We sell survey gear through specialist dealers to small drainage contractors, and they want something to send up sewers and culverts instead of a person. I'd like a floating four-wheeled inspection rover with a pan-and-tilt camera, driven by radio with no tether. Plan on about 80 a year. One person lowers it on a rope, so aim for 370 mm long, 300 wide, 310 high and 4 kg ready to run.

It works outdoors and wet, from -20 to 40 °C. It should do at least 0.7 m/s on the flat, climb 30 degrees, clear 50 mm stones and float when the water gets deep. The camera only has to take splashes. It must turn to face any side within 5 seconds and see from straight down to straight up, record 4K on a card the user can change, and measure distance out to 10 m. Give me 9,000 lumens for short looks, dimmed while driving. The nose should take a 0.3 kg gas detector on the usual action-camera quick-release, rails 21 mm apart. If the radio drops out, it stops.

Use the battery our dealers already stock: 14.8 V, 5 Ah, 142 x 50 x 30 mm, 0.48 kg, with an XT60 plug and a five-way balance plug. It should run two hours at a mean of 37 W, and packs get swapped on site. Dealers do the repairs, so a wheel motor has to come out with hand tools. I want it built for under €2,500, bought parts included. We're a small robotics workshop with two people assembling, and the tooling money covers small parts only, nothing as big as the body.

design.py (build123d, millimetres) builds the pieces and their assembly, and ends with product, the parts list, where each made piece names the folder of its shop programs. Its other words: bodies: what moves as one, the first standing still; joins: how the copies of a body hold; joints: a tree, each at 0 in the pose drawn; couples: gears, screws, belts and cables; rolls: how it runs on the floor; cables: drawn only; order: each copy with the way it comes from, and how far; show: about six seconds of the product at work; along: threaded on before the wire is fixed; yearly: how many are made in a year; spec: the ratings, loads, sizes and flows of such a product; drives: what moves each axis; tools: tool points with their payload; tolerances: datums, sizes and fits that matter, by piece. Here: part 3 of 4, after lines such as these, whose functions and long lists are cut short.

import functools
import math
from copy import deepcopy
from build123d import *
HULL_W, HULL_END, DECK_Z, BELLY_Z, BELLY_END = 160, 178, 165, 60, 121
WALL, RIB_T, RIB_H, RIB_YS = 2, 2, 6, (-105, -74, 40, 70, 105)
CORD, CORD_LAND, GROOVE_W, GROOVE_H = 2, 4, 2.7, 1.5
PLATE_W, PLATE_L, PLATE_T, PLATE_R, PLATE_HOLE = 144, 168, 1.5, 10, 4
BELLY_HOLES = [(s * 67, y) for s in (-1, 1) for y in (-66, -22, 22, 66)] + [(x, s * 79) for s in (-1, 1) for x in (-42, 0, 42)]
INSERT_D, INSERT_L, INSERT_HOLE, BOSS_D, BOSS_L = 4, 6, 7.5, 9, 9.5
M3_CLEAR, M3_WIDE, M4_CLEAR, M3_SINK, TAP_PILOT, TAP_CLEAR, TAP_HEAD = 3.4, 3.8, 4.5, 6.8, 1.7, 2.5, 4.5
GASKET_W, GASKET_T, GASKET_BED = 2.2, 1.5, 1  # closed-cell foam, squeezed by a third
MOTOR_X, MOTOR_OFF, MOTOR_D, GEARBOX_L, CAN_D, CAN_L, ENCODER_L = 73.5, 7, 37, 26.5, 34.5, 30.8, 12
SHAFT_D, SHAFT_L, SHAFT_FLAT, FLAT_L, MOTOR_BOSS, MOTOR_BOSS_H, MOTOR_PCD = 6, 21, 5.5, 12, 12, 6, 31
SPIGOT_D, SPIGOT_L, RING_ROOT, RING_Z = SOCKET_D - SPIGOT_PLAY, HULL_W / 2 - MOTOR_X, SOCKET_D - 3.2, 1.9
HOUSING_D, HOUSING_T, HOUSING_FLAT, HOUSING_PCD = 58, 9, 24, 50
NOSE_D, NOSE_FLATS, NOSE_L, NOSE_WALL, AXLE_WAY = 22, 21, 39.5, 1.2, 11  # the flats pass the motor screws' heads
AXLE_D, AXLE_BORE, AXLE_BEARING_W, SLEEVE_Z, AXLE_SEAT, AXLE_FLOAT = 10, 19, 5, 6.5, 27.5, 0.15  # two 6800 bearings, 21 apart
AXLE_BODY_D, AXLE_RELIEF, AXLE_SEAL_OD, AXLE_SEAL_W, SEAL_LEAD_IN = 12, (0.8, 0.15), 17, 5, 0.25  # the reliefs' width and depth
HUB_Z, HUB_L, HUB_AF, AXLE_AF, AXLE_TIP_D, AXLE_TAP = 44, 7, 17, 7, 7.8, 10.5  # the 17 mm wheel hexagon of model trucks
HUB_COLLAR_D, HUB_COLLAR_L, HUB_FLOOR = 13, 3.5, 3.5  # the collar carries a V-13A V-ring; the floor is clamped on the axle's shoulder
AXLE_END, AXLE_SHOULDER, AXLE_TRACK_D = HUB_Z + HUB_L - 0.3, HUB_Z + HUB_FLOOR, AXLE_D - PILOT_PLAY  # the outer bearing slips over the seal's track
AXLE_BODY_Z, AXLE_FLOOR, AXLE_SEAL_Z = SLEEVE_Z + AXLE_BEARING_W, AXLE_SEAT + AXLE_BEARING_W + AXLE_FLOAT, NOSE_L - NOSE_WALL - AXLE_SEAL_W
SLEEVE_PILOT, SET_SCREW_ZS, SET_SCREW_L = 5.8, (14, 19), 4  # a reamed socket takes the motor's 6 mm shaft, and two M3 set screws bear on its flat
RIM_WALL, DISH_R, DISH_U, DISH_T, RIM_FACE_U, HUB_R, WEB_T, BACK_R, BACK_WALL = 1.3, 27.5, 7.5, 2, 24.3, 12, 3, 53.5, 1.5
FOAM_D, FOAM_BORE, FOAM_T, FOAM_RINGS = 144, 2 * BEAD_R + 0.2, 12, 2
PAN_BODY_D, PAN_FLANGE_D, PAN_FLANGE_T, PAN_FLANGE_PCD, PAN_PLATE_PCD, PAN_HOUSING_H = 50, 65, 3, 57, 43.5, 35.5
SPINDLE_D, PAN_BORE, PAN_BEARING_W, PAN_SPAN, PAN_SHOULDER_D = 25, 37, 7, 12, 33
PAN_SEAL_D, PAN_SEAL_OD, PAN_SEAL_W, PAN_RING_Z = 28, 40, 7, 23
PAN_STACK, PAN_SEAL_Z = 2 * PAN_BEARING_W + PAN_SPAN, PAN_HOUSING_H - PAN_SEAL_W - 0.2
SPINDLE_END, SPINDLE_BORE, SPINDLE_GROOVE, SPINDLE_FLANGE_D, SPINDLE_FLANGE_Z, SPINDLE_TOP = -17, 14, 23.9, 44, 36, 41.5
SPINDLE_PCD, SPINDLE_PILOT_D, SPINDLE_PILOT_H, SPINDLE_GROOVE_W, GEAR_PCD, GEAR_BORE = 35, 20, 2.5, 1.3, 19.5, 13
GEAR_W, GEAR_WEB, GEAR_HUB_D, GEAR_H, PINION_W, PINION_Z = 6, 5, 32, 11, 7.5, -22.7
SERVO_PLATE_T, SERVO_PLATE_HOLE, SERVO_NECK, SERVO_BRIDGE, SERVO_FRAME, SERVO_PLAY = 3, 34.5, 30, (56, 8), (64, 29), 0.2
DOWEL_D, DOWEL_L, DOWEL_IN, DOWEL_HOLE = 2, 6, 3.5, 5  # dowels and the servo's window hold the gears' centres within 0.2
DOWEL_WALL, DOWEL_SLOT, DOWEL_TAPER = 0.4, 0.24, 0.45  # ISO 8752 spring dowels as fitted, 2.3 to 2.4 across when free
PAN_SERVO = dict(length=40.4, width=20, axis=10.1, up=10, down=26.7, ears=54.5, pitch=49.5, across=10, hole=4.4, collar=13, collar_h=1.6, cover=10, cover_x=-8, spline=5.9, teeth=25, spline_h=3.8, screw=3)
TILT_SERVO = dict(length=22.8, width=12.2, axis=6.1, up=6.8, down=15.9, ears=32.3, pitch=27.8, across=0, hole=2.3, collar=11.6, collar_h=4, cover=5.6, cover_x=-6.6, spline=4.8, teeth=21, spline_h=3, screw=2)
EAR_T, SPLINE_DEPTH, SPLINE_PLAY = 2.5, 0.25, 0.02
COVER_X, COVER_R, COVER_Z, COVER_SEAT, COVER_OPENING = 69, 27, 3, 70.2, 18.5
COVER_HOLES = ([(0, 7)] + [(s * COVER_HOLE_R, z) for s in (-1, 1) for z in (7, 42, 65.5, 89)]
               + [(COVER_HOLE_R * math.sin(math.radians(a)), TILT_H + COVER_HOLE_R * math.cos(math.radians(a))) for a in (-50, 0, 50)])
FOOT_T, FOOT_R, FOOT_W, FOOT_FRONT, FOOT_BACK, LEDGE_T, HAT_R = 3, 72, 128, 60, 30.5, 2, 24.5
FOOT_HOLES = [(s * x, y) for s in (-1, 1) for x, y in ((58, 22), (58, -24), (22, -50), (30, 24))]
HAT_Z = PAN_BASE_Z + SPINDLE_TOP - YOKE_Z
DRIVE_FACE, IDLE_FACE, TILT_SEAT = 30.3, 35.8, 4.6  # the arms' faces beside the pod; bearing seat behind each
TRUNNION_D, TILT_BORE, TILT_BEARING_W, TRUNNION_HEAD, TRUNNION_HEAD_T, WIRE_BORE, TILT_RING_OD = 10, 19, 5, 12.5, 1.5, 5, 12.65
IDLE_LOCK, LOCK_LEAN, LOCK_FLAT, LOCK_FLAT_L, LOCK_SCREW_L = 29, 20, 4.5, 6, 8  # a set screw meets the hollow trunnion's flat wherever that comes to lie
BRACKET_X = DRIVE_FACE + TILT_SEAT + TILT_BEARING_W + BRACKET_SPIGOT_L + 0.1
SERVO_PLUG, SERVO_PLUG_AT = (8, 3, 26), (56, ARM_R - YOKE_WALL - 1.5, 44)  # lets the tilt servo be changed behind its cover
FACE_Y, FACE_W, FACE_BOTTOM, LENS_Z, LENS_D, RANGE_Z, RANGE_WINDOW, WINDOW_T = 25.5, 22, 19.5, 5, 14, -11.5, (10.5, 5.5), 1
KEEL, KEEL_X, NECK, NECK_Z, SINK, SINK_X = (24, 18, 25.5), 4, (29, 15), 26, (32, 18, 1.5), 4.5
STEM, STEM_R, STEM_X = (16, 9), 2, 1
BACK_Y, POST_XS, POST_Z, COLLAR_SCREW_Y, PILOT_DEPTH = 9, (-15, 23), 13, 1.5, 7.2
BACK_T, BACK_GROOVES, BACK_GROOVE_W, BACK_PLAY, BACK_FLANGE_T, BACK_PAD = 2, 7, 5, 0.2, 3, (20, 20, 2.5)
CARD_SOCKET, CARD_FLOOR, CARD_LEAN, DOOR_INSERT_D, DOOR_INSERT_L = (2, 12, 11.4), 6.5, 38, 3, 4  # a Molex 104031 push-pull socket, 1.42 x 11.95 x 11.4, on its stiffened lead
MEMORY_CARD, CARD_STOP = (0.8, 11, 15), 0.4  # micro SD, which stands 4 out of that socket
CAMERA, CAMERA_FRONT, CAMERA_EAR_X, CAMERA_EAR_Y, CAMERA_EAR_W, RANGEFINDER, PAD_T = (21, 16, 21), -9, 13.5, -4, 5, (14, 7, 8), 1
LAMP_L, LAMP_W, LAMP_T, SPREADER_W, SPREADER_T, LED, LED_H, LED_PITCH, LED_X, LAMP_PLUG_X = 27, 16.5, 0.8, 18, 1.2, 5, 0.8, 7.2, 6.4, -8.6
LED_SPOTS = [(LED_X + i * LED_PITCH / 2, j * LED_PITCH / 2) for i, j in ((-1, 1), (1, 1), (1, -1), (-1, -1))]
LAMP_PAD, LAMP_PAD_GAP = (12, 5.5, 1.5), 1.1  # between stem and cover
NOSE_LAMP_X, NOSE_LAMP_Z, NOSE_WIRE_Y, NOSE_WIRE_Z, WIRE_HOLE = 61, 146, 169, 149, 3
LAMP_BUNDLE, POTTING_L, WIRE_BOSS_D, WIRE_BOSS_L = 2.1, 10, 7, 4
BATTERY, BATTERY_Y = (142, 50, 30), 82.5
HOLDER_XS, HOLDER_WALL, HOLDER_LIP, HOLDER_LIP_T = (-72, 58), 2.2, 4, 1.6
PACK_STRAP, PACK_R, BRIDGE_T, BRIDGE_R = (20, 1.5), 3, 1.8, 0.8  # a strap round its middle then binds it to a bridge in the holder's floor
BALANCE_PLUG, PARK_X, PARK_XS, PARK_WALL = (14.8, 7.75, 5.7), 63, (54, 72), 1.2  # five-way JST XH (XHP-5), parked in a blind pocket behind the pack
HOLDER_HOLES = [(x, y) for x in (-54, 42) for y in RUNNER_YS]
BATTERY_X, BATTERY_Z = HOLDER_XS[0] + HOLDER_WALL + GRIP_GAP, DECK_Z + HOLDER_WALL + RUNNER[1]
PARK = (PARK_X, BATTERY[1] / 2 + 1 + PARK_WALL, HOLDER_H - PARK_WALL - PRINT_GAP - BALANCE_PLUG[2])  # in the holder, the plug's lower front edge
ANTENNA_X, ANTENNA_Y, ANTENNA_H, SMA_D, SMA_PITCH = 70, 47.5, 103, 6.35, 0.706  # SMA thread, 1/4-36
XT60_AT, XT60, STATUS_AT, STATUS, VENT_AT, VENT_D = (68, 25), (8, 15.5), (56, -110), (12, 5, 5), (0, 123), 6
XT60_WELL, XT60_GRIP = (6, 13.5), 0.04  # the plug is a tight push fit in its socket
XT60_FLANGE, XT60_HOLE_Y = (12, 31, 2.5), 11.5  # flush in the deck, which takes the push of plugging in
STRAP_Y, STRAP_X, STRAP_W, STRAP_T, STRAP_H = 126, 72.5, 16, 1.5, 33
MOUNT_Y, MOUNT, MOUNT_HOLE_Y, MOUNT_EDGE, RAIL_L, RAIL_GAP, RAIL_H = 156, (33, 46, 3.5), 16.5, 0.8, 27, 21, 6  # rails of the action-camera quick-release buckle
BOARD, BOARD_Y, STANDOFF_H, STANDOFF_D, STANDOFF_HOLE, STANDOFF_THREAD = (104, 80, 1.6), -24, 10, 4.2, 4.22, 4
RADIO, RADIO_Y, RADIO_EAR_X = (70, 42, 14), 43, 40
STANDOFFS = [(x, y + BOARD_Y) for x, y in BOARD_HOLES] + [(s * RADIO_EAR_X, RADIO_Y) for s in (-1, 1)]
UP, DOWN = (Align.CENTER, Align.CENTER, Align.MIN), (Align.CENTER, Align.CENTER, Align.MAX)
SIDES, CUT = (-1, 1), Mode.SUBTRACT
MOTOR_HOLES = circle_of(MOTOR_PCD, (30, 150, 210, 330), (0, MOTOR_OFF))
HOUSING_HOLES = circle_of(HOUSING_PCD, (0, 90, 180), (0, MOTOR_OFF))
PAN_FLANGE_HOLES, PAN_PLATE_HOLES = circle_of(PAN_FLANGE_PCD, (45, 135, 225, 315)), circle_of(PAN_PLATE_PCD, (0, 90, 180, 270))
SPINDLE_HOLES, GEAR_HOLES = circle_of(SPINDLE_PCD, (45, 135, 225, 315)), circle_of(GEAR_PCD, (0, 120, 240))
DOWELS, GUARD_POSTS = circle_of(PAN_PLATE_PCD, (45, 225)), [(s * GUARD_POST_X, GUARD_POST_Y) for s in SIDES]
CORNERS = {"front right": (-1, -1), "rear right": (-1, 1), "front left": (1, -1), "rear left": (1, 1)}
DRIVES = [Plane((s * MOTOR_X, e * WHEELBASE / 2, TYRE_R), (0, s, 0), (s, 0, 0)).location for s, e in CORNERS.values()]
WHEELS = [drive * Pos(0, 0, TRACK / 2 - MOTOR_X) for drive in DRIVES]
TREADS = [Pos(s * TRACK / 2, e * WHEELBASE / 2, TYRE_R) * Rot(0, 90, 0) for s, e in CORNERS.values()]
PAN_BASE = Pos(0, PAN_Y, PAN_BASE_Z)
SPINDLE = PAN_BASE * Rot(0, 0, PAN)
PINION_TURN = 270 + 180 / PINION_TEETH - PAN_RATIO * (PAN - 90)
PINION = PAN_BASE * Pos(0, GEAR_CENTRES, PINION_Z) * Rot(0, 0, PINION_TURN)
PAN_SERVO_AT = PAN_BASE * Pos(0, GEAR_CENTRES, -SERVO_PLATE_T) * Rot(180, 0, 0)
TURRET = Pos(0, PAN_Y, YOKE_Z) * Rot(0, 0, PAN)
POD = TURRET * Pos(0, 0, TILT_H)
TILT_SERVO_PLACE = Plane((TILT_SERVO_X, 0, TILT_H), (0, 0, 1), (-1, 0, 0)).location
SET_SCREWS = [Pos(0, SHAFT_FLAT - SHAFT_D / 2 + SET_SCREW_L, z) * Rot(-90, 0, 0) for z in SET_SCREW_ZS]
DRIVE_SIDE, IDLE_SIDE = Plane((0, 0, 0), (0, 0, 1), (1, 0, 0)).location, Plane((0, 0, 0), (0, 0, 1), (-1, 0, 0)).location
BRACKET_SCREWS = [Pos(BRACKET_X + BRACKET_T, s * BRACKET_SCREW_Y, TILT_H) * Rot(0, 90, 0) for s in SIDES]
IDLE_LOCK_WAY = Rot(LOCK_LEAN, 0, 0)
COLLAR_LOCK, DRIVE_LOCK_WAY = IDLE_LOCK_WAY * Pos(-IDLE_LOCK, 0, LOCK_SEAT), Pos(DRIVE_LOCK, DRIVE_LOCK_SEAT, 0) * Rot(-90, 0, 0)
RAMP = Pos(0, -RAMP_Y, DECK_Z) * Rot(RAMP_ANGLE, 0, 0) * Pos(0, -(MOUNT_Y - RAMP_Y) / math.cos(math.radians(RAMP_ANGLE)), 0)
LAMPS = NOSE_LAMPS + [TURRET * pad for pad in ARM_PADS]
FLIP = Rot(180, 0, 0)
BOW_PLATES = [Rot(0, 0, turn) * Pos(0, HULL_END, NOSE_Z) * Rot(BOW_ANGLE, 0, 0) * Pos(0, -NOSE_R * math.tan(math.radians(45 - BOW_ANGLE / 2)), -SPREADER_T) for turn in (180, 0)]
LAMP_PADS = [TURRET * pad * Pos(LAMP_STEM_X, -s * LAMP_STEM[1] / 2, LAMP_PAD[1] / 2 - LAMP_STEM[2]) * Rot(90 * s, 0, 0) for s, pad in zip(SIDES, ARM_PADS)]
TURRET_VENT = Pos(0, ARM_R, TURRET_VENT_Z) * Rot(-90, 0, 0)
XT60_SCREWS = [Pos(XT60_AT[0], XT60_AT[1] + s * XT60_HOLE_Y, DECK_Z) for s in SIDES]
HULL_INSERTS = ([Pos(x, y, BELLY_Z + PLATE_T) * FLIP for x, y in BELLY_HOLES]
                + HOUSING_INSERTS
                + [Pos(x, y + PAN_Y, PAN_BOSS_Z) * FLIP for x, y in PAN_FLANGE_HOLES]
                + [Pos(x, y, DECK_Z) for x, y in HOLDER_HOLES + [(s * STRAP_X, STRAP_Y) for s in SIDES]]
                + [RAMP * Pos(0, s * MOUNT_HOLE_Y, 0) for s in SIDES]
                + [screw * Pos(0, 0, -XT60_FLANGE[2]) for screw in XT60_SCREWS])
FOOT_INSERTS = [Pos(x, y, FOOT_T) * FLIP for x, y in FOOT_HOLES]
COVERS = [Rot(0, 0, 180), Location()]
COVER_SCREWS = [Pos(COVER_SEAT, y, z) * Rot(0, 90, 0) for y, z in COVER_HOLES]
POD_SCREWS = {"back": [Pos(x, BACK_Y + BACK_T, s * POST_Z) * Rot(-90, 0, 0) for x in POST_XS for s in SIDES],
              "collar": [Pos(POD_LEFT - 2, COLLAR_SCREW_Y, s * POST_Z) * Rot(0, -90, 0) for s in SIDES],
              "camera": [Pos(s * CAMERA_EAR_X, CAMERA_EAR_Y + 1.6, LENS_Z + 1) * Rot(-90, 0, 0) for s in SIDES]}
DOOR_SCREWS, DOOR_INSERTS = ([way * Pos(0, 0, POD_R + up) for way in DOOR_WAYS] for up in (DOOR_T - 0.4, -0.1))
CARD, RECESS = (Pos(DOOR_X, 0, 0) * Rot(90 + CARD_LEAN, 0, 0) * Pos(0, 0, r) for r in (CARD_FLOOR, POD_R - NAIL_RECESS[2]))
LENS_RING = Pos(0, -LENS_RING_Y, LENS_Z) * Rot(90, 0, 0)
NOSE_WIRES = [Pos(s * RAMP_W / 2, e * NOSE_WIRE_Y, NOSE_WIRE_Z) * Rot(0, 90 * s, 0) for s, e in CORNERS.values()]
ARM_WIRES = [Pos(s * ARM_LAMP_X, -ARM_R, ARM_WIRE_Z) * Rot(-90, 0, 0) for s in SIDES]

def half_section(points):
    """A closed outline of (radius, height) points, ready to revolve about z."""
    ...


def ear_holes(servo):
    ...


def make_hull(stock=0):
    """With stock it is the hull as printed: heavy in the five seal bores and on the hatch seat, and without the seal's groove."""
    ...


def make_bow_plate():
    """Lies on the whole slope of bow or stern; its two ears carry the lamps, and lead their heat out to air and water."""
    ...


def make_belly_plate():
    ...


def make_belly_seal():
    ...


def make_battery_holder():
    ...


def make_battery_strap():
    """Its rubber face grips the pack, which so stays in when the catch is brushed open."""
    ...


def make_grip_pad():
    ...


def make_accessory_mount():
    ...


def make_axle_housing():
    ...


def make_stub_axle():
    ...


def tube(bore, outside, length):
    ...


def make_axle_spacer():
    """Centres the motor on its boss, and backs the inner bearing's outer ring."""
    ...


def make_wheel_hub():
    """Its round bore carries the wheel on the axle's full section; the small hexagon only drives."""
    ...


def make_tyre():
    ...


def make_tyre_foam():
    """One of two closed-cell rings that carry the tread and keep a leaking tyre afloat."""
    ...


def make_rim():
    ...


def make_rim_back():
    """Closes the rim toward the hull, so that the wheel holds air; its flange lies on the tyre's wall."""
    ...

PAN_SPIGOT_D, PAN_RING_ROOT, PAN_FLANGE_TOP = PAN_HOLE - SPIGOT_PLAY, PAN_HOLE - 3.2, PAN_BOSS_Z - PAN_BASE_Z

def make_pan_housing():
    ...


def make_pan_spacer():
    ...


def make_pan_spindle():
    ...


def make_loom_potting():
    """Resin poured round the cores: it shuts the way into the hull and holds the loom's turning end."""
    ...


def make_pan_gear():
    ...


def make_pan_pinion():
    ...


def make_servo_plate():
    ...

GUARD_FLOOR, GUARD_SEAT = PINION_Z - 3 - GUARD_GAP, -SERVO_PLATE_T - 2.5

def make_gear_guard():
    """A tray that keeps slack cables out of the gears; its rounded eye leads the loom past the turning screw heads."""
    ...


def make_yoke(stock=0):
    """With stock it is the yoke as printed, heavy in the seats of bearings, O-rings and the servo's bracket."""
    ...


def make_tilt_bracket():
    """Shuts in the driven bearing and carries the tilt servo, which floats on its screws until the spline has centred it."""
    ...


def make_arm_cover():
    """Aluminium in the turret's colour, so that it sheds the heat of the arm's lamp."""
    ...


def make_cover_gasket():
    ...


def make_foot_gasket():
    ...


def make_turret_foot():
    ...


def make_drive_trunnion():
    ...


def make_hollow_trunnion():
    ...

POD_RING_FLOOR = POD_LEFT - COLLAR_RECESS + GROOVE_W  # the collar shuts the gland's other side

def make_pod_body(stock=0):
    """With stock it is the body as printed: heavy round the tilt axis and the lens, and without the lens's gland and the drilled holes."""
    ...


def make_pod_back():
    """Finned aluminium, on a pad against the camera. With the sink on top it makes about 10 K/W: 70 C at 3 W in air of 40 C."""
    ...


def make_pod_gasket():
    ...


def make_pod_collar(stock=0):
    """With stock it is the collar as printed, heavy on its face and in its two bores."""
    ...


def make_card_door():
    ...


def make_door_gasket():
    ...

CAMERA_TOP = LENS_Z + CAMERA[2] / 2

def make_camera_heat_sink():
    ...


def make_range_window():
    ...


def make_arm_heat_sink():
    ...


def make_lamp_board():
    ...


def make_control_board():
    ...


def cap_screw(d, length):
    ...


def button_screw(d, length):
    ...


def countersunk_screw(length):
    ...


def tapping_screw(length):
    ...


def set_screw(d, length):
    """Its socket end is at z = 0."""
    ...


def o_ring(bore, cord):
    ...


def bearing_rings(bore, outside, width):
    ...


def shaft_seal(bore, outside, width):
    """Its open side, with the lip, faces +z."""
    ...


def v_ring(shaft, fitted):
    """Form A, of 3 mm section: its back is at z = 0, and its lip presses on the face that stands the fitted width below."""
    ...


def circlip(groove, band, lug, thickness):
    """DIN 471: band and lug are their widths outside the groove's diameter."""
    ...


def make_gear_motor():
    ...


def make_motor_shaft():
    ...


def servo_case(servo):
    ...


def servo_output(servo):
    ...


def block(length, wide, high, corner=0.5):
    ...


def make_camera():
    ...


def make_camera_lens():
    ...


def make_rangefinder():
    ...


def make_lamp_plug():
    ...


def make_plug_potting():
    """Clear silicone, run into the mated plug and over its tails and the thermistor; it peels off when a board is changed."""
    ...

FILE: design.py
def make_card_socket():
    with BuildPart() as socket:
        add(block(*CARD_SOCKET, 0.2))
        with Locations((0, 0, CARD_STOP)):
            Box(MEMORY_CARD[0] + 0.05, MEMORY_CARD[1] + 0.1, CARD_SOCKET[2], align=UP, mode=CUT)
    return socket.part


def make_radio_unit():
    long, wide, high = RADIO
    with BuildPart() as radio:
        add(block(long, wide, high, 2))
        with BuildSketch(Plane.XY.offset(STANDOFF_H - PLATE_T - 0.8 * PAD_T)):
            SlotCenterToCenter(2 * RADIO_EAR_X, 9)
            with Locations(*[(s * RADIO_EAR_X, 0) for s in SIDES]):
                Circle(M3_CLEAR / 2, mode=CUT)
        extrude(amount=BOARD[2])
        with Locations((0, 0, high)):
            with GridLocations(5, 0, 9, 1):
                Box(2.5, wide - 8, 2, align=DOWN, mode=CUT)
    return radio.part


def make_insert(d=INSERT_D, length=INSERT_L):
    with BuildPart() as insert:
        Cylinder(d / 2, length, align=DOWN)
        Hole((d - 1) / 2)
    return insert.part


def make_dowel():
    """Slotted, so that it grips its hole and stays there above the pan gear."""
    r, end = DOWEL_D / 2, (DOWEL_D - DOWEL_WALL) / 2
    with BuildPart() as dowel:
        revolve(half_section([(r - DOWEL_WALL, 0), (end, 0), (r, DOWEL_TAPER), (r, DOWEL_L - DOWEL_TAPER), (end, DOWEL_L), (r - DOWEL_WALL, DOWEL_L)]), Axis.Z)
        Box(DOWEL_D, DOWEL_SLOT, DOWEL_L, align=(Align.MIN, Align.CENTER, Align.MIN), mode=CUT)
    return dowel.part


def make_standoff():
    with BuildPart() as standoff:
        Cylinder(STANDOFF_D / 2, STANDOFF_H, align=UP)
        Cylinder(STANDOFF_D / 2 + 0.04, PLATE_T, align=UP)  # the clinch; its hexagon head lies flush in the sheet
        with Locations((0, 0, STANDOFF_H)):
            Hole(1.5, STANDOFF_THREAD)
    return standoff.part


def make_battery():
    with BuildPart() as pack:
        Box(*BATTERY, align=(Align.MIN, Align.CENTER, Align.MIN))
        fillet(pack.edges().filter_by(Axis.X), PACK_R)
    return pack.part


def make_xt60_socket():
    with BuildPart() as socket:
        Box(*XT60_FLANGE, align=DOWN)
        with Locations(*[(0, s * XT60_HOLE_Y) for s in SIDES]):
            CounterSinkHole(M3_CLEAR / 2, M3_SINK / 2, XT60_FLANGE[2], 90)
        Box(*XT60, 12, align=DOWN)
        Box(*XT60_WELL, 7, align=DOWN, mode=CUT)
    return socket.part


def make_xt60_plug():
    with BuildPart() as plug:
        Box(*XT60, 7.5, align=UP)
        chamfer(plug.edges().filter_by(Axis.Z).group_by(Axis.Y)[0], 2)  # its key
        Box(XT60_WELL[0] + XT60_GRIP, XT60_WELL[1] + XT60_GRIP, 6.8, align=DOWN)
    return plug.part


def make_antenna_socket():
    with BuildPart() as socket:
        with BuildSketch(Plane.XY.offset(-WALL)):
            RegularPolygon(4, 6, major_radius=False)
        extrude(amount=-2.5)
        with Locations((0, 0, 8)):
            Cylinder(SMA_D / 2, 8 + WALL, align=DOWN)
            Cylinder(2, 19, align=DOWN)
    return socket.part


def make_antenna_nut():
    with BuildPart() as nut:
        with BuildSketch():
            RegularPolygon(4, 6, major_radius=False)
            Circle(SMA_D / 2, mode=CUT)
        extrude(amount=2.5)
    return nut.part


def make_antenna():
    with BuildPart() as whip:
        revolve(half_section([(0, 8), (SMA_D / 2, 8), (SMA_D / 2, 3), (4.5, 3), (4.5, 13), (4, 14), (4, 21), (3.6, 21.3), (4.2, 22), (3.3, ANTENNA_H - 2), (2.2, ANTENNA_H - 0.4), (0, ANTENNA_H)]), Axis.Z)
        with Locations((0, 0, ANTENNA_H - 6)):  # seam of its cap
            Torus(3.35, 0.3, mode=CUT)
        with Locations(*[Pos(0, s * 4, 24.5) * Rot(-90 * s, 0, 0) for s in SIDES]):  # pin of its knuckle
            Cylinder(1.2, 1.2, mode=CUT)
    return whip.part


def make_status_lamp():
    with BuildPart() as lamp:
        add(block(*STATUS, 1))
        with Locations((0, 0, STATUS[2])):
            Box(STATUS[0] - 3, 1.4, 1.6, mode=CUT)
        Cylinder(2, 6, align=DOWN)
    return lamp.part


def make_vent():
    with BuildPart() as vent:
        Cylinder(5, 3.5, align=UP)
        chamfer(vent.edges().group_by(Axis.Z)[-1], 1)
        Cylinder(VENT_D / 2, 6, align=DOWN)
    return vent.part


def make_carry_strap():
    foot = STRAP_X - 6
    with BuildPart() as strap:
        with BuildSketch(Plane.XZ) as band:
            for grow, mode in ((STRAP_T, Mode.ADD), (0, CUT)):
                with BuildLine():
                    FilletPolyline((grow - foot - 2 * STRAP_T * bool(grow) + STRAP_T, 0), (13 - foot - grow, STRAP_H + grow), (foot - 13 + grow, STRAP_H + grow), (foot - STRAP_T + grow, 0), radius=26 + grow)
                    Line((foot - STRAP_T + grow, 0), (STRAP_T - foot - grow, 0))
                make_face(mode=mode)
            with Locations(*[(s * (STRAP_X - 0.5), 0) for s in SIDES]):
                Rectangle(13, STRAP_T, align=(Align.CENTER, Align.MIN))
        extrude(amount=STRAP_W / 2, both=True)
        with Locations(*[(s * STRAP_X, 0, 0) for s in SIDES]):
            Hole(M3_CLEAR / 2)
    return strap.part


if __name__ == "__main__":
    insert, m3x8, m3x8_button, m3x6_button, m3x8_sunk, tapping = make_insert(), cap_screw(3, 8), button_screw(3, 8), button_screw(3, 6), countersunk_screw(8), tapping_screw(6.5)
    axle_inner, axle_outer = bearing_rings(AXLE_D, AXLE_BORE, AXLE_BEARING_W)
    pan_inner, pan_outer = bearing_rings(SPINDLE_D, PAN_BORE, PAN_BEARING_W)
    tilt_inner, tilt_outer = bearing_rings(TRUNNION_D, TILT_BORE, TILT_BEARING_W)
    pan_seats = [PAN_BASE * Pos(0, 0, z) for z in (PAN_BEARING_W + PAN_SPAN, 0)]
    tilt_faces = [POD * DRIVE_SIDE * Pos(0, 0, DRIVE_FACE), POD * IDLE_SIDE * Pos(0, 0, IDLE_FACE)]
    plate_top, board_z = BELLY_Z + PLATE_T, BELLY_Z + STANDOFF_H
    on_deck = lambda x, y: Pos(x, y, DECK_Z)
    antennas = [on_deck(s * ANTENNA_X, ANTENNA_Y) for s in SIDES]

    def copies(part, places):
        return [place * part for place in places]

    def on_drives(part, *places):
        return copies(part, [drive * place for drive in DRIVES for place in places or [Location()]])

    assembly = Compound(children=[
        Location() * make_hull(),  # Hull-1
        *copies(insert, HULL_INSERTS + [TURRET * place for place in FOOT_INSERTS] + [POD * COLLAR_LOCK]),  # Insert
        Pos(0, 0, BELLY_Z) * make_belly_plate(),  # Belly plate-1
        Pos(0, 0, plate_top + GROOVE_H - CORD / 2) * make_belly_seal(),  # Belly seal-1
        *copies(m3x8_button, [Pos(x, y, BELLY_Z) * FLIP for x, y in BELLY_HOLES]),  # Belly screw, thread lock
        *copies(make_standoff(), [Pos(x, y, BELLY_Z) for x, y in STANDOFFS]),  # Standoff
        Pos(0, BOARD_Y, board_z) * make_control_board(),  # Control board-1
        Pos(0, RADIO_Y, plate_top) * block(60, 34, PAD_T),  # Radio thermal pad-1
        Pos(0, RADIO_Y, plate_top + 0.8 * PAD_T) * make_radio_unit(),  # Radio unit-1
        *copies(button_screw(3, 5), [Pos(x, y, board_z + BOARD[2]) for x, y in STANDOFFS]),  # Board screw, thread lock
        *on_drives(make_gear_motor()),  # Wheel motor
        *on_drives(make_motor_shaft()),  # Wheel motor shaft
        *on_drives(make_stub_axle()),  # Stub axle
        *on_drives(set_screw(3, SET_SCREW_L), *SET_SCREWS),  # Axle set screw, thread lock
        *on_drives(make_axle_housing()),  # Axle housing
        *on_drives(cap_screw(3, 12), *[Pos(x, y, HOUSING_T) for x, y in MOTOR_HOLES]),  # Motor screw, thread lock
        *on_drives(o_ring(37.5, CORD), Pos(0, MOTOR_OFF, RING_Z + GROOVE_W / 2)),  # Axle housing O-ring
        *on_drives(axle_inner, Pos(0, 0, SLEEVE_Z)),  # Sleeve bearing inner ring
        *on_drives(axle_outer, Pos(0, 0, SLEEVE_Z)),  # Sleeve bearing outer ring
        *on_drives(axle_inner, Pos(0, 0, AXLE_SEAT)),  # Axle bearing inner ring
        *on_drives(axle_outer, Pos(0, 0, AXLE_SEAT)),  # Axle bearing outer ring
        *on_drives(make_axle_spacer()),  # Axle spacer

        *on_drives(shaft_seal(AXLE_TRACK_D, AXLE_SEAL_OD, AXLE_SEAL_W), Pos(0, 0, AXLE_SEAL_Z)),  # Axle seal
        *on_drives(m3x8, *[Pos(x, y, HOUSING_T) for x, y in HOUSING_HOLES]),  # Axle housing screw, thread lock
        *on_drives(make_wheel_hub(), Pos(0, 0, HUB_Z)),  # Wheel hub
        *on_drives(v_ring(HUB_COLLAR_D, HUB_Z - NOSE_L), Pos(0, 0, HUB_Z)),  # Hub V-ring
        *copies(make_rim(), WHEELS),  # Rim
        *copies(make_rim_back(), WHEELS),  # Rim back
        *copies(make_tyre(), TREADS),  # Tyre
        *copies(make_tyre_foam(), [wheel * Pos(0, 0, (k - FOAM_RINGS / 2) * FOAM_T) for wheel in WHEELS for k in range(FOAM_RINGS)]),  # Tyre foam
        *on_drives(tube(4.3, 12, 1), Pos(0, 0, HUB_Z + HUB_L + WEB_T)),  # Wheel washer
        *on_drives(button_screw(4, 12), Pos(0, 0, HUB_Z + HUB_L + WEB_T + 1)),  # Wheel screw, thread lock
        PAN_BASE * make_pan_housing(),  # Pan housing-1
        PAN_BASE * Pos(0, 0, PAN_RING_Z + GROOVE_W / 2) * o_ring(42.5, CORD),  # Pan housing O-ring-1
        PAN_BASE * Pos(0, 0, PAN_SEAL_Z) * shaft_seal(PAN_SEAL_D, PAN_SEAL_OD, PAN_SEAL_W),  # Pan seal-1
        *copies(pan_inner, pan_seats),  # Pan bearing inner ring
        *copies(pan_outer, pan_seats),  # Pan bearing outer ring
        PAN_BASE * Pos(0, 0, PAN_BEARING_W) * make_pan_spacer(),  # Pan spacer-1
        *copies(make_dowel(), [PAN_BASE * Pos(x, y, DOWEL_IN - DOWEL_L) for x, y in DOWELS]),  # Dowel
        PAN_BASE * Pos(0, 0, -SERVO_PLATE_T) * make_servo_plate(),  # Servo plate-1
        *copies(m3x8, [PAN_BASE * Pos(x, y, PAN_FLANGE_TOP - PAN_FLANGE_T) * FLIP for x, y in PAN_FLANGE_HOLES]),  # Pan housing screw, thread lock
        *copies(m3x8, [PAN_BASE * Pos(x, y, -SERVO_PLATE_T) * FLIP for x, y in PAN_PLATE_HOLES]),  # Servo plate screw, thread lock
        PAN_SERVO_AT * servo_case(PAN_SERVO),  # Pan servo-1
        PAN_SERVO_AT * Rot(0, 0, -PINION_TURN) * servo_output(PAN_SERVO),  # Pan servo output-1
        *copies(tube(3.2, 7, 0.5), [PAN_SERVO_AT * Pos(x, y, EAR_T) for x, y in ear_holes(PAN_SERVO)]),  # Pan servo washer
        *copies(m3x6_button, [PAN_SERVO_AT * Pos(x, y, EAR_T + 0.5) for x, y in ear_holes(PAN_SERVO)]),  # Pan servo screw, thread lock
        PINION * make_pan_pinion(),  # Pan pinion-1
        PINION * FLIP * m3x8,  # Pinion screw, thread lock-1
        SPINDLE * make_pan_spindle(),  # Pan spindle-1
        SPINDLE * Pos(0, 0, SPINDLE_TOP + SPINDLE_PILOT_H) * make_loom_potting(),  # Loom potting-1
        SPINDLE * Pos(0, 0, -1.2) * circlip(SPINDLE_GROOVE, 3, 4.4, 1.2),  # Spindle circlip-1
        SPINDLE * Pos(0, 0, SPINDLE_END - GEAR_WEB) * make_pan_gear(),  # Pan gear-1
        *copies(cap_screw(3, 12), [SPINDLE * Pos(x, y, SPINDLE_END - GEAR_WEB) * FLIP for x, y in GEAR_HOLES]),  # Gear screw, thread lock
        PAN_BASE * make_gear_guard(),  # Gear guard-1
        *copies(m3x6_button, [PAN_BASE * Pos(x, y, GUARD_SEAT) * FLIP for x, y in GUARD_POSTS]),  # Guard screw, thread lock
        TURRET * make_turret_foot(),  # Turret foot-1
        TURRET * Pos(0, 0, FOOT_T - GASKET_BED) * make_foot_gasket(),  # Foot gasket-1
        *copies(m3x8, [TURRET * Pos(x, y, HAT_Z + FOOT_T) for x, y in SPINDLE_HOLES]),  # Spindle screw, thread lock
        *copies(m3x8_sunk, [TURRET * Pos(x, y, 0) * FLIP for x, y in FOOT_HOLES]),  # Foot screw, thread lock
        TURRET * make_yoke(),  # Yoke-1
        *copies(make_arm_cover(), [TURRET * cover for cover in COVERS]),  # Arm cover
        *copies(make_cover_gasket(), [TURRET * cover * Plane.YZ.offset(COVER_X - GASKET_BED).location for cover in COVERS]),  # Cover gasket
        *copies(tapping, [TURRET * cover * place for cover in COVERS for place in COVER_SCREWS]),  # Cover screw
        *copies(o_ring(TRUNNION_D, 1.5), [face * Pos(0, 0, 2.3) for face in tilt_faces]),  # Trunnion O-ring
        *copies(tilt_inner, [face * Pos(0, 0, TILT_SEAT) for face in tilt_faces]),  # Tilt bearing inner ring
        *copies(tilt_outer, [face * Pos(0, 0, TILT_SEAT) for face in tilt_faces]),  # Tilt bearing outer ring
        POD * DRIVE_SIDE * make_drive_trunnion(),  # Drive trunnion-1
        POD * IDLE_LOCK_WAY * IDLE_SIDE * make_hollow_trunnion(),  # Hollow trunnion-1
        POD * DRIVE_LOCK_WAY * cap_screw(2, 10),  # Drive lock screw, thread lock-1
        POD * COLLAR_LOCK * set_screw(3, LOCK_SCREW_L),  # Collar lock screw, thread lock-1
        POD * DRIVE_SIDE * Pos(0, 0, BRACKET_X) * make_tilt_bracket(),  # Tilt servo bracket-1
        *copies(tapping, [TURRET * place for place in BRACKET_SCREWS]),  # Bracket screw
        TURRET * TILT_SERVO_PLACE * servo_case(TILT_SERVO),  # Tilt servo-1
        TURRET * TILT_SERVO_PLACE * servo_output(TILT_SERVO),  # Tilt servo output-1
        *copies(cap_screw(2, 6), [TURRET * TILT_SERVO_PLACE * Pos(x, y, 0) * FLIP for x, y in ear_holes(TILT_SERVO)]),  # Tilt servo screw, thread lock
        TURRET * Pos(SERVO_PLUG_AT) * block(*SERVO_PLUG),  # Tilt servo plug-1
        POD * make_pod_body(),  # Pod body-1
        POD * Plane.XZ.offset(GASKET_BED - GASKET_T - BACK_Y).location * make_pod_gasket(),  # Pod gasket-1
        POD * make_pod_back(),  # Pod back-1
        POD * IDLE_SIDE * Pos(0, 0, GROOVE_W / 2 - POD_RING_FLOOR) * o_ring(TRUNNION_D, CORD),  # Pod O-ring-1
        POD * make_pod_collar(),  # Pod collar-1
        POD * make_card_door(),  # Card door-1
        POD * RECESS * Pos(0, 0, GASKET_BED - GASKET_T) * make_door_gasket(),  # Door gasket-1
        *copies(make_insert(DOOR_INSERT_D, DOOR_INSERT_L), [POD * place for place in DOOR_INSERTS]),  # Door insert
        *copies(cap_screw(2, 5), [POD * place for place in DOOR_SCREWS]),  # Door screw
        POD * CARD * make_card_socket(),  # Card socket-1
        POD * CARD * Pos(0, 0, CARD_STOP) * block(*MEMORY_CARD, 0.1),  # Memory card-1
        POD * LENS_RING * o_ring(LENS_D, 1.5),  # Lens O-ring-1
        *copies(tapping, [POD * place for places in POD_SCREWS.values() for place in places]),  # Pod screw
        POD * Pos(0, 0, LENS_Z) * make_camera(),  # Camera-1
        POD * Pos(0, 0.2 - FACE_Y, LENS_Z) * Rot(90, 0, 0) * make_camera_lens(),  # Camera lens-1
        POD * Pos(0, 2.3 - FACE_Y, RANGE_Z) * make_rangefinder(),  # Rangefinder-1
        POD * Pos(0, 1.3 - FACE_Y, RANGE_Z) * Rot(90, 0, 0) * make_range_window(),  # Rangefinder window-1
        POD * Pos(STEM_X, 0, CAMERA_TOP) * block(STEM[0] - 1, STEM[1] - 1, PAD_T, STEM_R),  # Camera thermal pad-1
        POD * Pos(SINK_X, 0, NECK_Z) * make_camera_heat_sink(),  # Camera heat sink-1
        POD * Pos(0, CAMERA_FRONT + CAMERA[1], LENS_Z) * Rot(-90, 0, 0) * block(*BACK_PAD),  # Back thermal pad-1
        *copies(make_bow_plate(), BOW_PLATES),  # Bow plate
        *copies(make_arm_heat_sink(), LAMPS[4:]),  # Arm lamp heat sink
        *copies(block(*LAMP_PAD), LAMP_PADS),  # Lamp thermal pad
        *copies(make_lamp_board(), [lamp * Pos(0, 0, SPREADER_T) for lamp in LAMPS]),  # Lamp board
        *copies(block(LED, LED, LED_H, 0.8), [lamp * Pos(x, y, SPREADER_T + LAMP_T) for lamp in LAMPS for x, y in LED_SPOTS]),  # LED
        *copies(make_lamp_plug(), [lamp * Pos(LAMP_PLUG_X, 0, SPREADER_T + LAMP_T) for lamp in LAMPS]),  # Lamp connector
        *copies(make_plug_potting(), [lamp * Pos(0, 0, SPREADER_T + LAMP_T) for lamp in LAMPS]),  # Plug potting
        *copies(tube(LAMP_BUNDLE, WIRE_HOLE, WIRE_BOSS_L), NOSE_WIRES + [TURRET * place for place in ARM_WIRES]),  # Wire potting
        RAMP * make_accessory_mount(),  # Accessory mount-1
        *copies(countersunk_screw(10), [RAMP * Pos(0, s * MOUNT_HOLE_Y, MOUNT[2]) for s in SIDES]),  # Mount screw, thread lock
        on_deck(0, BATTERY_Y) * make_battery_holder(),  # Battery holder-1
        *copies(m3x8_sunk, [Pos(x, y, DECK_Z + HOLDER_WALL) for x, y in HOLDER_HOLES]),  # Holder screw, thread lock
        Plane.YZ.offset(HOLDER_XS[0] + HOLDER_WALL).location * Pos(BATTERY_Y, BATTERY_Z + BATTERY[2] / 2) * make_grip_pad(),  # Battery grip pad-1
        Pos(BATTERY_X, BATTERY_Y, BATTERY_Z) * make_battery(),  # Battery-1
        Pos(0, BATTERY_Y, BATTERY_Z) * make_battery_strap(),  # Battery strap-1
        on_deck(0, BATTERY_Y + BALANCE_PLUG[1] / 2) * Pos(PARK) * block(*BALANCE_PLUG),  # Battery balance plug-1
        on_deck(*XT60_AT) * make_xt60_socket(),  # Power socket-1
        *copies(m3x8_sunk, XT60_SCREWS),  # Socket screw, thread lock
        on_deck(*XT60_AT) * make_xt60_plug(),  # Power plug-1
        *copies(make_antenna_socket(), antennas),  # Antenna socket
        *copies(make_antenna_nut(), antennas),  # Antenna nut
        *copies(make_antenna(), antennas),  # Antenna
        on_deck(*STATUS_AT) * make_status_lamp(),  # Status lamp-1
        *copies(make_vent(), [on_deck(*VENT_AT), TURRET * TURRET_VENT]),  # Vent
        on_deck(0, STRAP_Y) * make_carry_strap(),  # Carry strap-1
        *copies(tube(3.2, 9, 0.8), [Pos(s * STRAP_X, STRAP_Y, DECK_Z + STRAP_T) for s in SIDES]),  # Strap washer
        *copies(m3x8_button, [Pos(s * STRAP_X, STRAP_Y, DECK_Z + STRAP_T + 0.8) for s in SIDES]),  # Strap screw, thread lock
    ])


# ---------------------------------------------------------------- product

def each(name, first, last=None):
    """Copies first to last of a piece; with one number, the first so many."""
    return [f"{name}-{k}" for k in (range(first, last + 1) if last else range(1, first + 1))]


def share(name, k, count=1):
    """The copies that belong to the k-th of several like units."""
    return each(name, k * count + 1, (k + 1) * count)


def spot(place, point):
    return [round(v, 2) for v in (place * Pos(point)).position]


def way(place, direction):
    return [round(v, 5) for v in (place * Pos(direction)).position - place.position]


def put(names, direction, travel=20, place=Location()):
    return {"put": [names] if isinstance(names, str) else names, "from": way(place, direction), "travel": travel}


def made(folder, material, finish, **more):
    return {"folder": folder, "material": material, "finish": finish, **more}


def bought(name, material, finish, grams, **more):
    return {"bought": name, "material": material, "finish": finish, "grams": grams, **more}


def thread(d, pitch, start, end, male=False):
    return {"male": male, "d": d, "pitch": pitch, "from": list(start), "to": list(end)}


def stainless(name, finish="stainless steel"):
    return {"bought": name, "material": "stainless steel 304", "finish": finish}


X, Y, Z, NX, NY, NZ = (1, 0, 0), (0, 1, 0), (0, 0, 1), (-1, 0, 0), (0, -1, 0), (0, 0, -1)
ALU, NYLON_GREY, GREY_PAINT, BLACK, ANODISED = "aluminium 6061-T6", "#3d4046 plastic", "#3d4046 paint", "#1c1d20 plastic", "black anodised"
MOTOR = "gear motor 37 mm, 12 V, 100:1, 100 rpm, 0.6 N m, stall 3.3 N m at 5.5 A, with encoder and suppression capacitors"
WINCH_SERVO = "multi-turn servo, standard 60 g, steel gears, 6 V, 2 N m, 60 rpm, with potentiometer"
MICRO_SERVO = "digital micro servo 16 g, metal gears, 6 V, 0.38 N m, 180 deg, with potentiometer"
TRUCK_TYRE, PACK = "model truck tyre 156 x 72", "lithium polymer battery 4S, 14.8 V, 5 Ah, 74 Wh, with balance lead"
CAMERA_UNIT, SMA = "4K camera and recorder module, 12 MP, 2.1 mm M12 lens, 5 to 20 V, 3 W", "SMA bulkhead socket with sealing ring"
SEALANT = "flexible polyurethane potting compound"
PAN_SPLINE_TOP = PAN_SERVO["up"] + PAN_SERVO["collar_h"] + PAN_SERVO["spline_h"]

pieces = {
    "Hull": made("hull", "PA12", "#1b1d21 paint"),
    "Belly plate": made("belly_plate", "aluminium 5052-H32", ANODISED),
    "Control board": made("control_board", "FR4", "green"),
    "Axle housing": made("axle_housing", ALU, ANODISED),
    "Stub axle": made("stub_axle", "stainless steel 420", "stainless steel", threads=[thread(4, 0.7, (0, 0, AXLE_END), (0, 0, AXLE_END - AXLE_TAP)),
                                                                                     *[thread(3, 0.5, (0, AXLE_BODY_D / 2, z), (0, SHAFT_D / 2, z)) for z in SET_SCREW_ZS]]),
    "Axle spacer": made("axle_spacer", ALU, "aluminium"),
    "Wheel hub": made("wheel_hub", ALU, ANODISED),
    "Rim": made("rim", "PA6-GF30", "#303237 plastic"),
    "Rim back": made("rim_back", "PA6-GF30", "#26282c plastic"),
    "Pan housing": made("pan_housing", ALU, "aluminium"),
    "Pan spacer": made("pan_spacer", ALU, "aluminium"),
    "Pan spindle": made("pan_spindle", ALU, "aluminium"),
    "Pan gear": made("pan_gear", "acetal (POM)", "white plastic"),
    "Pan pinion": made("pan_pinion", ALU, "aluminium"),
    "Servo plate": made("servo_plate", "aluminium 5052-H32", "aluminium"),
    "Turret foot": made("turret_foot", "PA12", GREY_PAINT),
    "Yoke": made("yoke", "PA12", GREY_PAINT),
    "Arm cover": made("arm_cover", ALU, GREY_PAINT),
    **{f"{name} gasket": made(f"{name.lower()}_gasket", "foam", "black foam") for name in ("Cover", "Foot", "Pod", "Door")},
    "Gear guard": made("gear_guard", "PA12", NYLON_GREY),
    "Tilt servo bracket": made("tilt_bracket", ALU, "aluminium"),
    "Drive trunnion": made("drive_trunnion", "stainless steel 303", "stainless steel"),
    "Hollow trunnion": made("hollow_trunnion", "stainless steel 303", "stainless steel"),
    "Pod body": made("pod_body", "PA12", GREY_PAINT),
    "Pod back": made("pod_back", ALU, ANODISED),
    "Pod collar": made("pod_collar", "PA12", GREY_PAINT),
    "Card door": made("card_door", "PA12", GREY_PAINT),
    "Camera heat sink": made("camera_heat_sink", ALU, ANODISED),
    "Rangefinder window": made("range_window", "acrylic", "clear"),
    "Bow plate": made("bow_plate", "aluminium 1050-H14", ANODISED),
    "Lamp board": made("lamp_board", "FR4", "black"),
    "Accessory mount": made("accessory_mount", "PA12", BLACK),
    "Battery holder": made("battery_holder", "PA12", BLACK),
    "Battery grip pad": made("grip_pad", "foam", "black foam"),
    "Tyre foam": made("tyre_foam", "foam", "grey foam"),
    "Arm lamp heat sink": made("arm_heat_sink", ALU, ANODISED),
    "Wheel motor": bought(MOTOR, "steel", "zinc steel", 190, threads=[thread(3, 0.5, (x, y, 0), (x, y, -4)) for x, y in MOTOR_HOLES]),
    "Wheel motor shaft": bought(MOTOR, "steel", "steel", 6),
    "Tyre": bought(TRUCK_TYRE, "rubber NR", "#2c2e31 rubber", 175),
    "Pan servo": bought(WINCH_SERVO, "PA6-GF30", "black plastic", 59),
    "Pan servo output": bought(WINCH_SERVO, "steel", "steel", 1.2, threads=[thread(3, 0.5, (0, 0, PAN_SPLINE_TOP), (0, 0, PAN_SPLINE_TOP - PAN_SERVO["spline_h"] - 1))]),
    "Tilt servo": bought(MICRO_SERVO, "PA6-GF30", "black plastic", 15),
    "Tilt servo output": bought(MICRO_SERVO, "brass", "brass", 0.7),
    "Camera": bought(CAMERA_UNIT, "aluminium", "black paint", 20),
    "Camera lens": bought(CAMERA_UNIT, "glass", "clear", 0.2),
    "Card socket": bought("push-pull micro SD socket, 11.95 x 11.4 x 1.42, on a flat extension lead", "PA6", "black plastic", 0.5),
    "Memory card": bought("micro SD card, 11 x 15", "PC", "black plastic", 0.25),
    "Rangefinder": bought("laser rangefinder module, 0.1 to 13 m, 5 V", "PC", "black plastic", 2),
    "Radio unit": bought("2.4 GHz video and control radio, vehicle unit, 7 to 26 V, 5 W, two antenna ports", "aluminium", "dark grey paint", 65),
    "Radio thermal pad": bought("self-adhesive thermal pad 60 x 34 x 1", "silicone", "blue rubber", 5),
    "Camera thermal pad": bought("self-adhesive thermal pad 15 x 8 x 1", "silicone", "blue rubber", 0.3),
    "Back thermal pad": bought("self-adhesive thermal pad 20 x 20 x 2.5, 3 W/mK", "silicone", "blue rubber", 2.5),
    "Lamp thermal pad": bought("self-adhesive thermal pad 12 x 5.5 x 1.5, 12 W/mK", "silicone", "blue rubber", 0.3),
    "Tilt servo plug": bought("three-way servo plug and socket, mated", "PA6", "black plastic", 1),
    "Battery": bought(PACK, "lithium polymer cells", "#8d8f96 plastic", 479),
    "Battery strap": bought("rubber-faced hook-and-loop battery strap 20 x 200", "fabric", "black fabric", 5, flexible=True),
    "Battery balance plug": bought("JST XH five-way plug of the pack's balance lead", "PA6", "white plastic", 1),
    "Power socket": bought("XT60 panel socket with a screw flange, 30 A", "PA6", "#26282c plastic", 5),
    "Power plug": bought("XT60 plug, 30 A", "PA6", "#e8a020 plastic", 3.5),
    "Antenna socket": bought(SMA, "brass", "gold", 3, threads=[thread(SMA_D, SMA_PITCH, (0, 0, 8), (0, 0, -WALL), True)]),
    "Antenna nut": bought("SMA nut 1/4-36", "brass", "gold", 0.5, threads=[thread(SMA_D, SMA_PITCH, (0, 0, 2.5), (0, 0, 0))]),
    "Antenna": bought("2.4 GHz whip antenna, SMA", "TPE", "black plastic", 8, threads=[thread(SMA_D, SMA_PITCH, (0, 0, 3), (0, 0, 8))]),
    "LED": bought("white four-die power LED 5 x 5, 420 lm at 2.7 V, 0.87 A", "ceramic", "#f1eeb0 plastic", 0.1),
    "Lamp connector": bought("JST PH four-way board socket with its plug", "PA6", "white plastic", 0.7),
    "Status lamp": bought("green indicator LED 12 x 5, 3 V, 10 mA", "PC", "#b9ecd0 plastic", 0.6),
    "Vent": bought("membrane pressure vent for a 6 mm hole", "PA6", "black plastic", 0.5),
    "Carry strap": bought("webbing carry handle 16 mm", "webbing", "#e8752a fabric", 5),
    "Loom potting": bought(SEALANT, "polyurethane", "black rubber", 1.5),
    "Wire potting": bought(SEALANT, "polyurethane", "black rubber", 0.02),
    "Plug potting": bought("clear neutral-cure silicone potting compound", "silicone", "clear", 0.4),
    "Belly seal": bought("O-ring 158 x 2, NBR", "rubber NBR", "black rubber", 2),
    "Axle seal": bought("rotary shaft seal 10 x 17 x 5, NBR, stainless spring", "rubber NBR", "black rubber", 1.5),
    "Hub V-ring": bought("V-ring V-13A, NBR, for shafts of 12.5 to 13.5, fitted width 4.5", "rubber NBR", "black rubber", 0.5),
    "Pan seal": bought("rotary shaft seal 28 x 40 x 7, type A, nbr", "rubber NBR", "black rubber", 8),
    "Spindle circlip": bought("shaft circlip DIN 471 25 x 1.2, groove 23.9 x 1.3", "spring steel", "blackened steel", 1.8, flexible=True),
    "Standoff": bought("self-clinching standoff M3 x 10, blind thread, stainless", "stainless steel 303", "stainless steel", 0.8, threads=[thread(3, 0.5, (0, 0, STANDOFF_H), (0, 0, STANDOFF_H - STANDOFF_THREAD))]),
    "Wheel washer": bought("large washer ISO 7093 M4, 4.3 x 12 x 1", "stainless steel 304", "stainless steel", 0.8),
    "Strap washer": bought("large washer ISO 7093 M3, 3.2 x 9 x 0.8", "stainless steel 304", "stainless steel", 0.35),
    "Pan servo washer": stainless("ISO7089 M3"),
    "Motor screw, thread lock": bought("self-sealing cap screw M3 x 12 with an O-ring under its head", "stainless steel 304", "stainless steel", 0.9, threads=[thread(3, 0.5, (0, 0, 0), (0, 0, -12), True)]),
    "Insert": {"bought": "INSERT M3x6"},
    "Door insert": {"bought": "INSERT M2x4"},
    "Lens O-ring": {"bought": "ORING 14x1.5", "material": "rubber NBR"},
    "Axle housing O-ring": {"bought": "ORING 37.5x2", "material": "rubber NBR"},
    "Pan housing O-ring": {"bought": "ORING 42.5x2", "material": "rubber NBR"},
    "Trunnion O-ring": {"bought": "ORING 10x1.5", "material": "rubber EPDM"},  # stays soft at -20 C
    "Pod O-ring": {"bought": "ORING 10x2", "material": "rubber NBR"},
    "Dowel": bought("slotted spring pin ISO 8752 2 x 6, heavy duty", "spring steel", "blackened steel", 0.09),
    **{f"{name} bearing {ring} ring": {"bought": f"BEARING {size}"} for name, size in (("Axle", 6800), ("Sleeve", 6800), ("Pan", 6805), ("Tilt", 6800)) for ring in ("inner", "outer")},
    **{name: stainless("ISO4762 M3x8") for name in ("Axle housing screw, thread lock", "Pan housing screw, thread lock", "Servo plate screw, thread lock", "Pinion screw, thread lock", "Spindle screw, thread lock")},
    **{name: stainless("ISO7380 M3x8") for name in ("Belly screw, thread lock", "Strap screw, thread lock")},
    "Board screw, thread lock": stainless("ISO7380 M3x5"),
    **{name: stainless("ISO7380 M3x6") for name in ("Pan servo screw, thread lock", "Guard screw, thread lock")},
    **{name: stainless("ISO10642 M3x8") for name in ("Foot screw, thread lock", "Holder screw, thread lock", "Socket screw, thread lock")},
    **{name: stainless("TAPPING 2.2x6.5") for name in ("Cover screw", "Bracket screw", "Pod screw")},
    "Tilt servo screw, thread lock": stainless("ISO4762 M2x6"),
    "Axle set screw, thread lock": stainless("ISO4026 M3x4"),
    "Collar lock screw, thread lock": stainless("ISO4026 M3x8"),
    "Mount screw, thread lock": stainless("ISO10642 M3x10", "blackened steel"),
    "Gear screw, thread lock": stainless("ISO4762 M3x12"),
    "Drive lock screw, thread lock": stainless("ISO4762 M2x10"),
    "Door screw": stainless("ISO4762 M2x5"),
    "Wheel screw, thread lock": stainless("ISO7380 M4x12"),
}


def lamp_parts(k):
    """The board; then what is soldered to it."""
    return share("Lamp board", k) + share("LED", k, 4) + share("Lamp connector", k)


def wheel_parts(k):
    single = ("Wheel motor shaft", "Stub axle", "Sleeve bearing inner ring", "Axle bearing inner ring", "Wheel hub", "Hub V-ring", "Rim", "Rim back", "Tyre", "Wheel washer", "Wheel screw, thread lock")
    return [f"{name}-{k + 1}" for name in single] + share("Tyre foam", k, FOAM_RINGS) + share("Axle set screw, thread lock", k, 2)


def bearing(name, k):
    return [f"{name} bearing inner ring-{k}", f"{name} bearing outer ring-{k}"]


IN_HULL, IN_ALL = len(HULL_INSERTS), len(HULL_INSERTS) + len(FOOT_INSERTS)
COLLAR_INSERT = f"Insert-{IN_ALL + 1}"
bodies = {
    "hull": ["Hull-1"],
    **{f"{corner} wheel": wheel_parts(k) for k, corner in enumerate(CORNERS)},
    "pan pinion": ["Pan servo output-1", "Pan pinion-1", "Pinion screw, thread lock-1"],
    "turret": ["Yoke-1", "Turret foot-1", "Pan spindle-1", "Spindle circlip-1", "Pan gear-1", "Tilt servo-1", *each("Gear screw, thread lock", 3), *each("Pan bearing inner ring", 2), *each("Spindle screw, thread lock", 4),
               *each("Foot screw, thread lock", len(FOOT_HOLES)), *each("Insert", IN_HULL + 1, IN_ALL), *each("Arm cover", 2), *each("Cover screw", 2 * len(COVER_HOLES)), *each("Trunnion O-ring", 2),
               *each("Tilt bearing outer ring", 2), "Tilt servo bracket-1", *each("Bracket screw", 2), *each("Tilt servo screw, thread lock", 2), *lamp_parts(4), *lamp_parts(5),
               *each("Cover gasket", 2), *each("Arm lamp heat sink", 2), *each("Lamp thermal pad", 2), *each("Wire potting", 5, 6), *each("Plug potting", 5, 6), "Loom potting-1", "Foot gasket-1", "Vent-2", "Tilt servo plug-1"],
    "camera pod": ["Pod body-1", "Pod back-1", "Pod collar-1", "Card door-1", "Camera-1", "Camera lens-1", "Rangefinder-1", "Rangefinder window-1", "Camera thermal pad-1", "Camera heat sink-1",
                   "Drive trunnion-1", "Hollow trunnion-1", "Drive lock screw, thread lock-1", "Collar lock screw, thread lock-1", "Tilt servo output-1", *each("Tilt bearing inner ring", 2), *each("Pod screw", 8),
                   *each("Door insert", 2), *each("Door screw", 2), "Door gasket-1", "Card socket-1", "Memory card-1", "Lens O-ring-1", "Pod O-ring-1", "Pod gasket-1", "Back thermal pad-1", COLLAR_INSERT],
}

joins = [
    *[[name, "Hull-1", "press"] for name in each("Insert", IN_HULL)],
    *[[name, "Yoke-1", "press"] for name in each("Insert", IN_HULL + 1, IN_ALL)], *[[name, "Pod body-1", "press"] for name in each("Door insert", 2)], [COLLAR_INSERT, "Pod collar-1", "press"],
    *[[name, "Belly plate-1", "press"] for name in each("Standoff", 6)],
    *[[name, "Hull-1", "glue"] for name in ("Power socket-1", "Status lamp-1", "Vent-1", *each("Bow plate", 2))],
    *[[f"{name} bearing inner ring-{k}", f"Stub axle-{k}", "press"] for k in range(1, 5) for name in ("Sleeve", "Axle")],  # the outer rings slide in their bores
    *[[f"{a}-{k}", f"{b}-{k}", how] for k in range(1, 5) for a, b, how in (("Axle seal", "Axle housing", "press"), ("Hub V-ring", "Wheel hub", "press"), ("Tyre", "Rim", "glue"), ("Tyre", "Rim back", "glue"), ("Rim back", "Rim", "glue"))],
    *[[name, "Pan housing-1", "press"] for name in (*each("Pan bearing outer ring", 2), "Pan seal-1", *each("Dowel", 2))],  # the spindle slides in the inner rings
    *[[f"Tilt bearing inner ring-{k}", f"{name} trunnion-1", "press"] for k, name in enumerate(("Drive", "Hollow"), 1)], *[[name, "Yoke-1", "glue"] for name in each("Tilt bearing outer ring", 2)],
    *[[name, "Pod body-1", "glue"] for name in ("Rangefinder-1", "Rangefinder window-1", "Camera heat sink-1", "Card socket-1", "Pod gasket-1")], ["Door gasket-1", "Card door-1", "glue"],
    *[[name, "Yoke-1", "glue"] for name in (*each("Cover gasket", 2), *each("Arm lamp heat sink", 2), "Vent-2", "Tilt servo plug-1")],
    *[[name, "Turret foot-1", "glue"] for name in ("Foot gasket-1", "Pan spindle-1")], *[[f"Lamp thermal pad-{k}", f"Arm lamp heat sink-{k}", "glue"] for k in (1, 2)],
    *[[f"Wire potting-{k + 1}", "Hull-1" if k < 4 else "Yoke-1", "glue"] for k in range(6)], ["Loom potting-1", "Pan spindle-1", "glue"],
    *[[f"Lamp board-{k}", back, "glue"] for k, back in enumerate(2 * each("Bow plate", 2) + each("Arm lamp heat sink", 2), 1)],
    *[[name, f"Lamp board-{k + 1}", "solder"] for k in range(6) for name in lamp_parts(k)[1:]], *[[f"Plug potting-{k}", f"Lamp board-{k}", "glue"] for k in range(1, 7)],
    ["Radio thermal pad-1", "Belly plate-1", "glue"], *[[name, "Camera-1", "glue"] for name in ("Camera thermal pad-1", "Back thermal pad-1", "Camera lens-1")],
    ["Battery grip pad-1", "Battery holder-1", "glue"], *[[name, "Battery holder-1", "snap"] for name in ("Battery-1", "Battery balance plug-1")], ["Power plug-1", "Power socket-1", "press"],
    ["Battery strap-1", "Battery holder-1", "tie"], ["Battery strap-1", "Battery-1", "tie"],
]


def poured(name):
    return {"put": [name], "in_place": "poured"}


def through_cover(name, s, shift):
    """In at the opening of the arm on side s, and then by shift, taken back, to its place."""
    return {"put": [name], "path": [way(TURRET, shift), way(TURRET, (s * 30, 0, 0))]}


def lamp_steps(k):
    steps = [{"put": share("Lamp board", k)}, put(lamp_parts(k)[1:], Z, 10, LAMPS[k])]
    return [{"group": f"lamp {k + 1}", "steps": steps}, put(f"@lamp {k + 1}", Z, 10, LAMPS[k]), poured(f"Wire potting-{k + 1}"), poured(f"Plug potting-{k + 1}")]


def drive_steps(k):
    """The bearings are pressed onto the bare axle, which is pushed up to the spacer and locked on the motor's shaft; all of it then slides into the housing."""
    out = lambda name, count=1, travel=45: put(share(name, k, count), Z, travel, DRIVES[k])
    back = lambda names, travel: put(names, NZ, travel, DRIVES[k])
    axle = [{"put": share("Stub axle", k)}, back(bearing("Sleeve", k + 1), 10), put(bearing("Axle", k + 1), Z, 30, DRIVES[k])]
    motor = [{"put": share("Wheel motor", k) + share("Wheel motor shaft", k)}, out("Axle spacer", 1, 25), {"group": f"axle {k + 1}", "steps": axle}, put(f"@axle {k + 1}", Z, 20, DRIVES[k]),
             put(share("Axle set screw, thread lock", k, 2), Y, 10, DRIVES[k])]
    steps = [{"put": share("Axle housing", k)}, back(share("Axle seal", k), 45), back(share("Axle housing O-ring", k), 10),
             {"group": f"motor {k + 1}", "steps": motor}, back(f"@motor {k + 1}", 55), out("Motor screw, thread lock", 4)]
    return [{"group": f"drive {k + 1}", "steps": steps}, put(f"@drive {k + 1}", Z, 90, DRIVES[k]), out("Axle housing screw, thread lock", 3)]


def wheel_steps(k):
    stuffed = [put(ring, Z, 60, DRIVES[k]) for ring in share("Tyre foam", k, FOAM_RINGS)]
    steps = [{"put": share("Tyre", k)}, *stuffed, put(share("Rim", k), Z, 65, DRIVES[k]), put(share("Rim back", k), NZ, 45, DRIVES[k])]
    hub = [{"put": share("Wheel hub", k)}, put(share("Hub V-ring", k), NZ, 10, DRIVES[k])]
    return [{"group": f"hub {k + 1}", "steps": hub}, put(f"@hub {k + 1}", Z, 15, DRIVES[k]), {"group": f"wheel {k + 1}", "steps": steps}, put(f"@wheel {k + 1}", Z, 60, DRIVES[k]),
            put(share("Wheel washer", k), Z, 35, DRIVES[k]), put(share("Wheel screw, thread lock", k), Z, 45, DRIVES[k])]


def trunnion_steps(k, name, out, inward):
    """The bearing is pressed onto the bare trunnion, over a sleeve under its inner ring; both then slide by hand into arm and pod."""
    steps = [{"put": [f"{name} trunnion-1"]}, put(bearing("Tilt", k), inward, 30, POD)]
    return [{"group": f"trunnion {k}", "steps": steps}, put(f"@trunnion {k}", out, 60, POD)]


def from_hatch(name, inward):
    return {"put": [name], "path": [[0, 0, -12], [inward, 0, 0], [0, 0, -110]]}


# Leads are threaded with their contacts crimped but bare, and get their plugs' housings, and then the potting, afterwards
# The control board is lacquered by hand against damp; the seals are packed with grease; the wheel screws take 0.8 N m, the axles' set screws 0.5
# The tilt bearings' compound, of a grade that can be dismantled, cures with the trunnions locked in the pod, which holds them in line
order = [
    {"put": ["Hull-1"]},
    put(each("Insert", 14) + each("Insert", 27, 30), NZ, 110), put(each("Insert", 15, 20), NX), put(each("Insert", 21, 26), X), put(each("Insert", 31, 36) + each("Insert", 39, 40), Z), put(each("Insert", 37, 38), Z, 20, RAMP),
    put("Power socket-1", Z), put(each("Socket screw, thread lock", 2), Z), put("Bow plate-1", NY), put("Bow plate-2", Y),
    from_hatch("Antenna socket-1", 25), from_hatch("Antenna socket-2", -25), put(each("Antenna nut", 2) + ["Status lamp-1", "Vent-1"], Z),
    *[step for k in range(4) for step in lamp_steps(k)],
    *[step for k in range(4) for step in drive_steps(k)],
    {"group": "pan cartridge", "steps": [
        {"put": ["Pan housing-1"]}, put(["Pan seal-1", "Pan housing O-ring-1"], Z), put(bearing("Pan", 1), NZ, 35), put("Pan spacer-1", NZ, 30), put(bearing("Pan", 2), NZ),
        put(each("Dowel", 2), NZ), put("Servo plate-1", NZ), put(each("Servo plate screw, thread lock", 4), NZ), put(["Pan servo-1", "Pan servo output-1"], NZ, 40), put(each("Pan servo washer", 4), NZ), put(each("Pan servo screw, thread lock", 4), NZ)]},
    put("@pan cartridge", NZ, 120), put(each("Pan housing screw, thread lock", 4), NZ, 110),
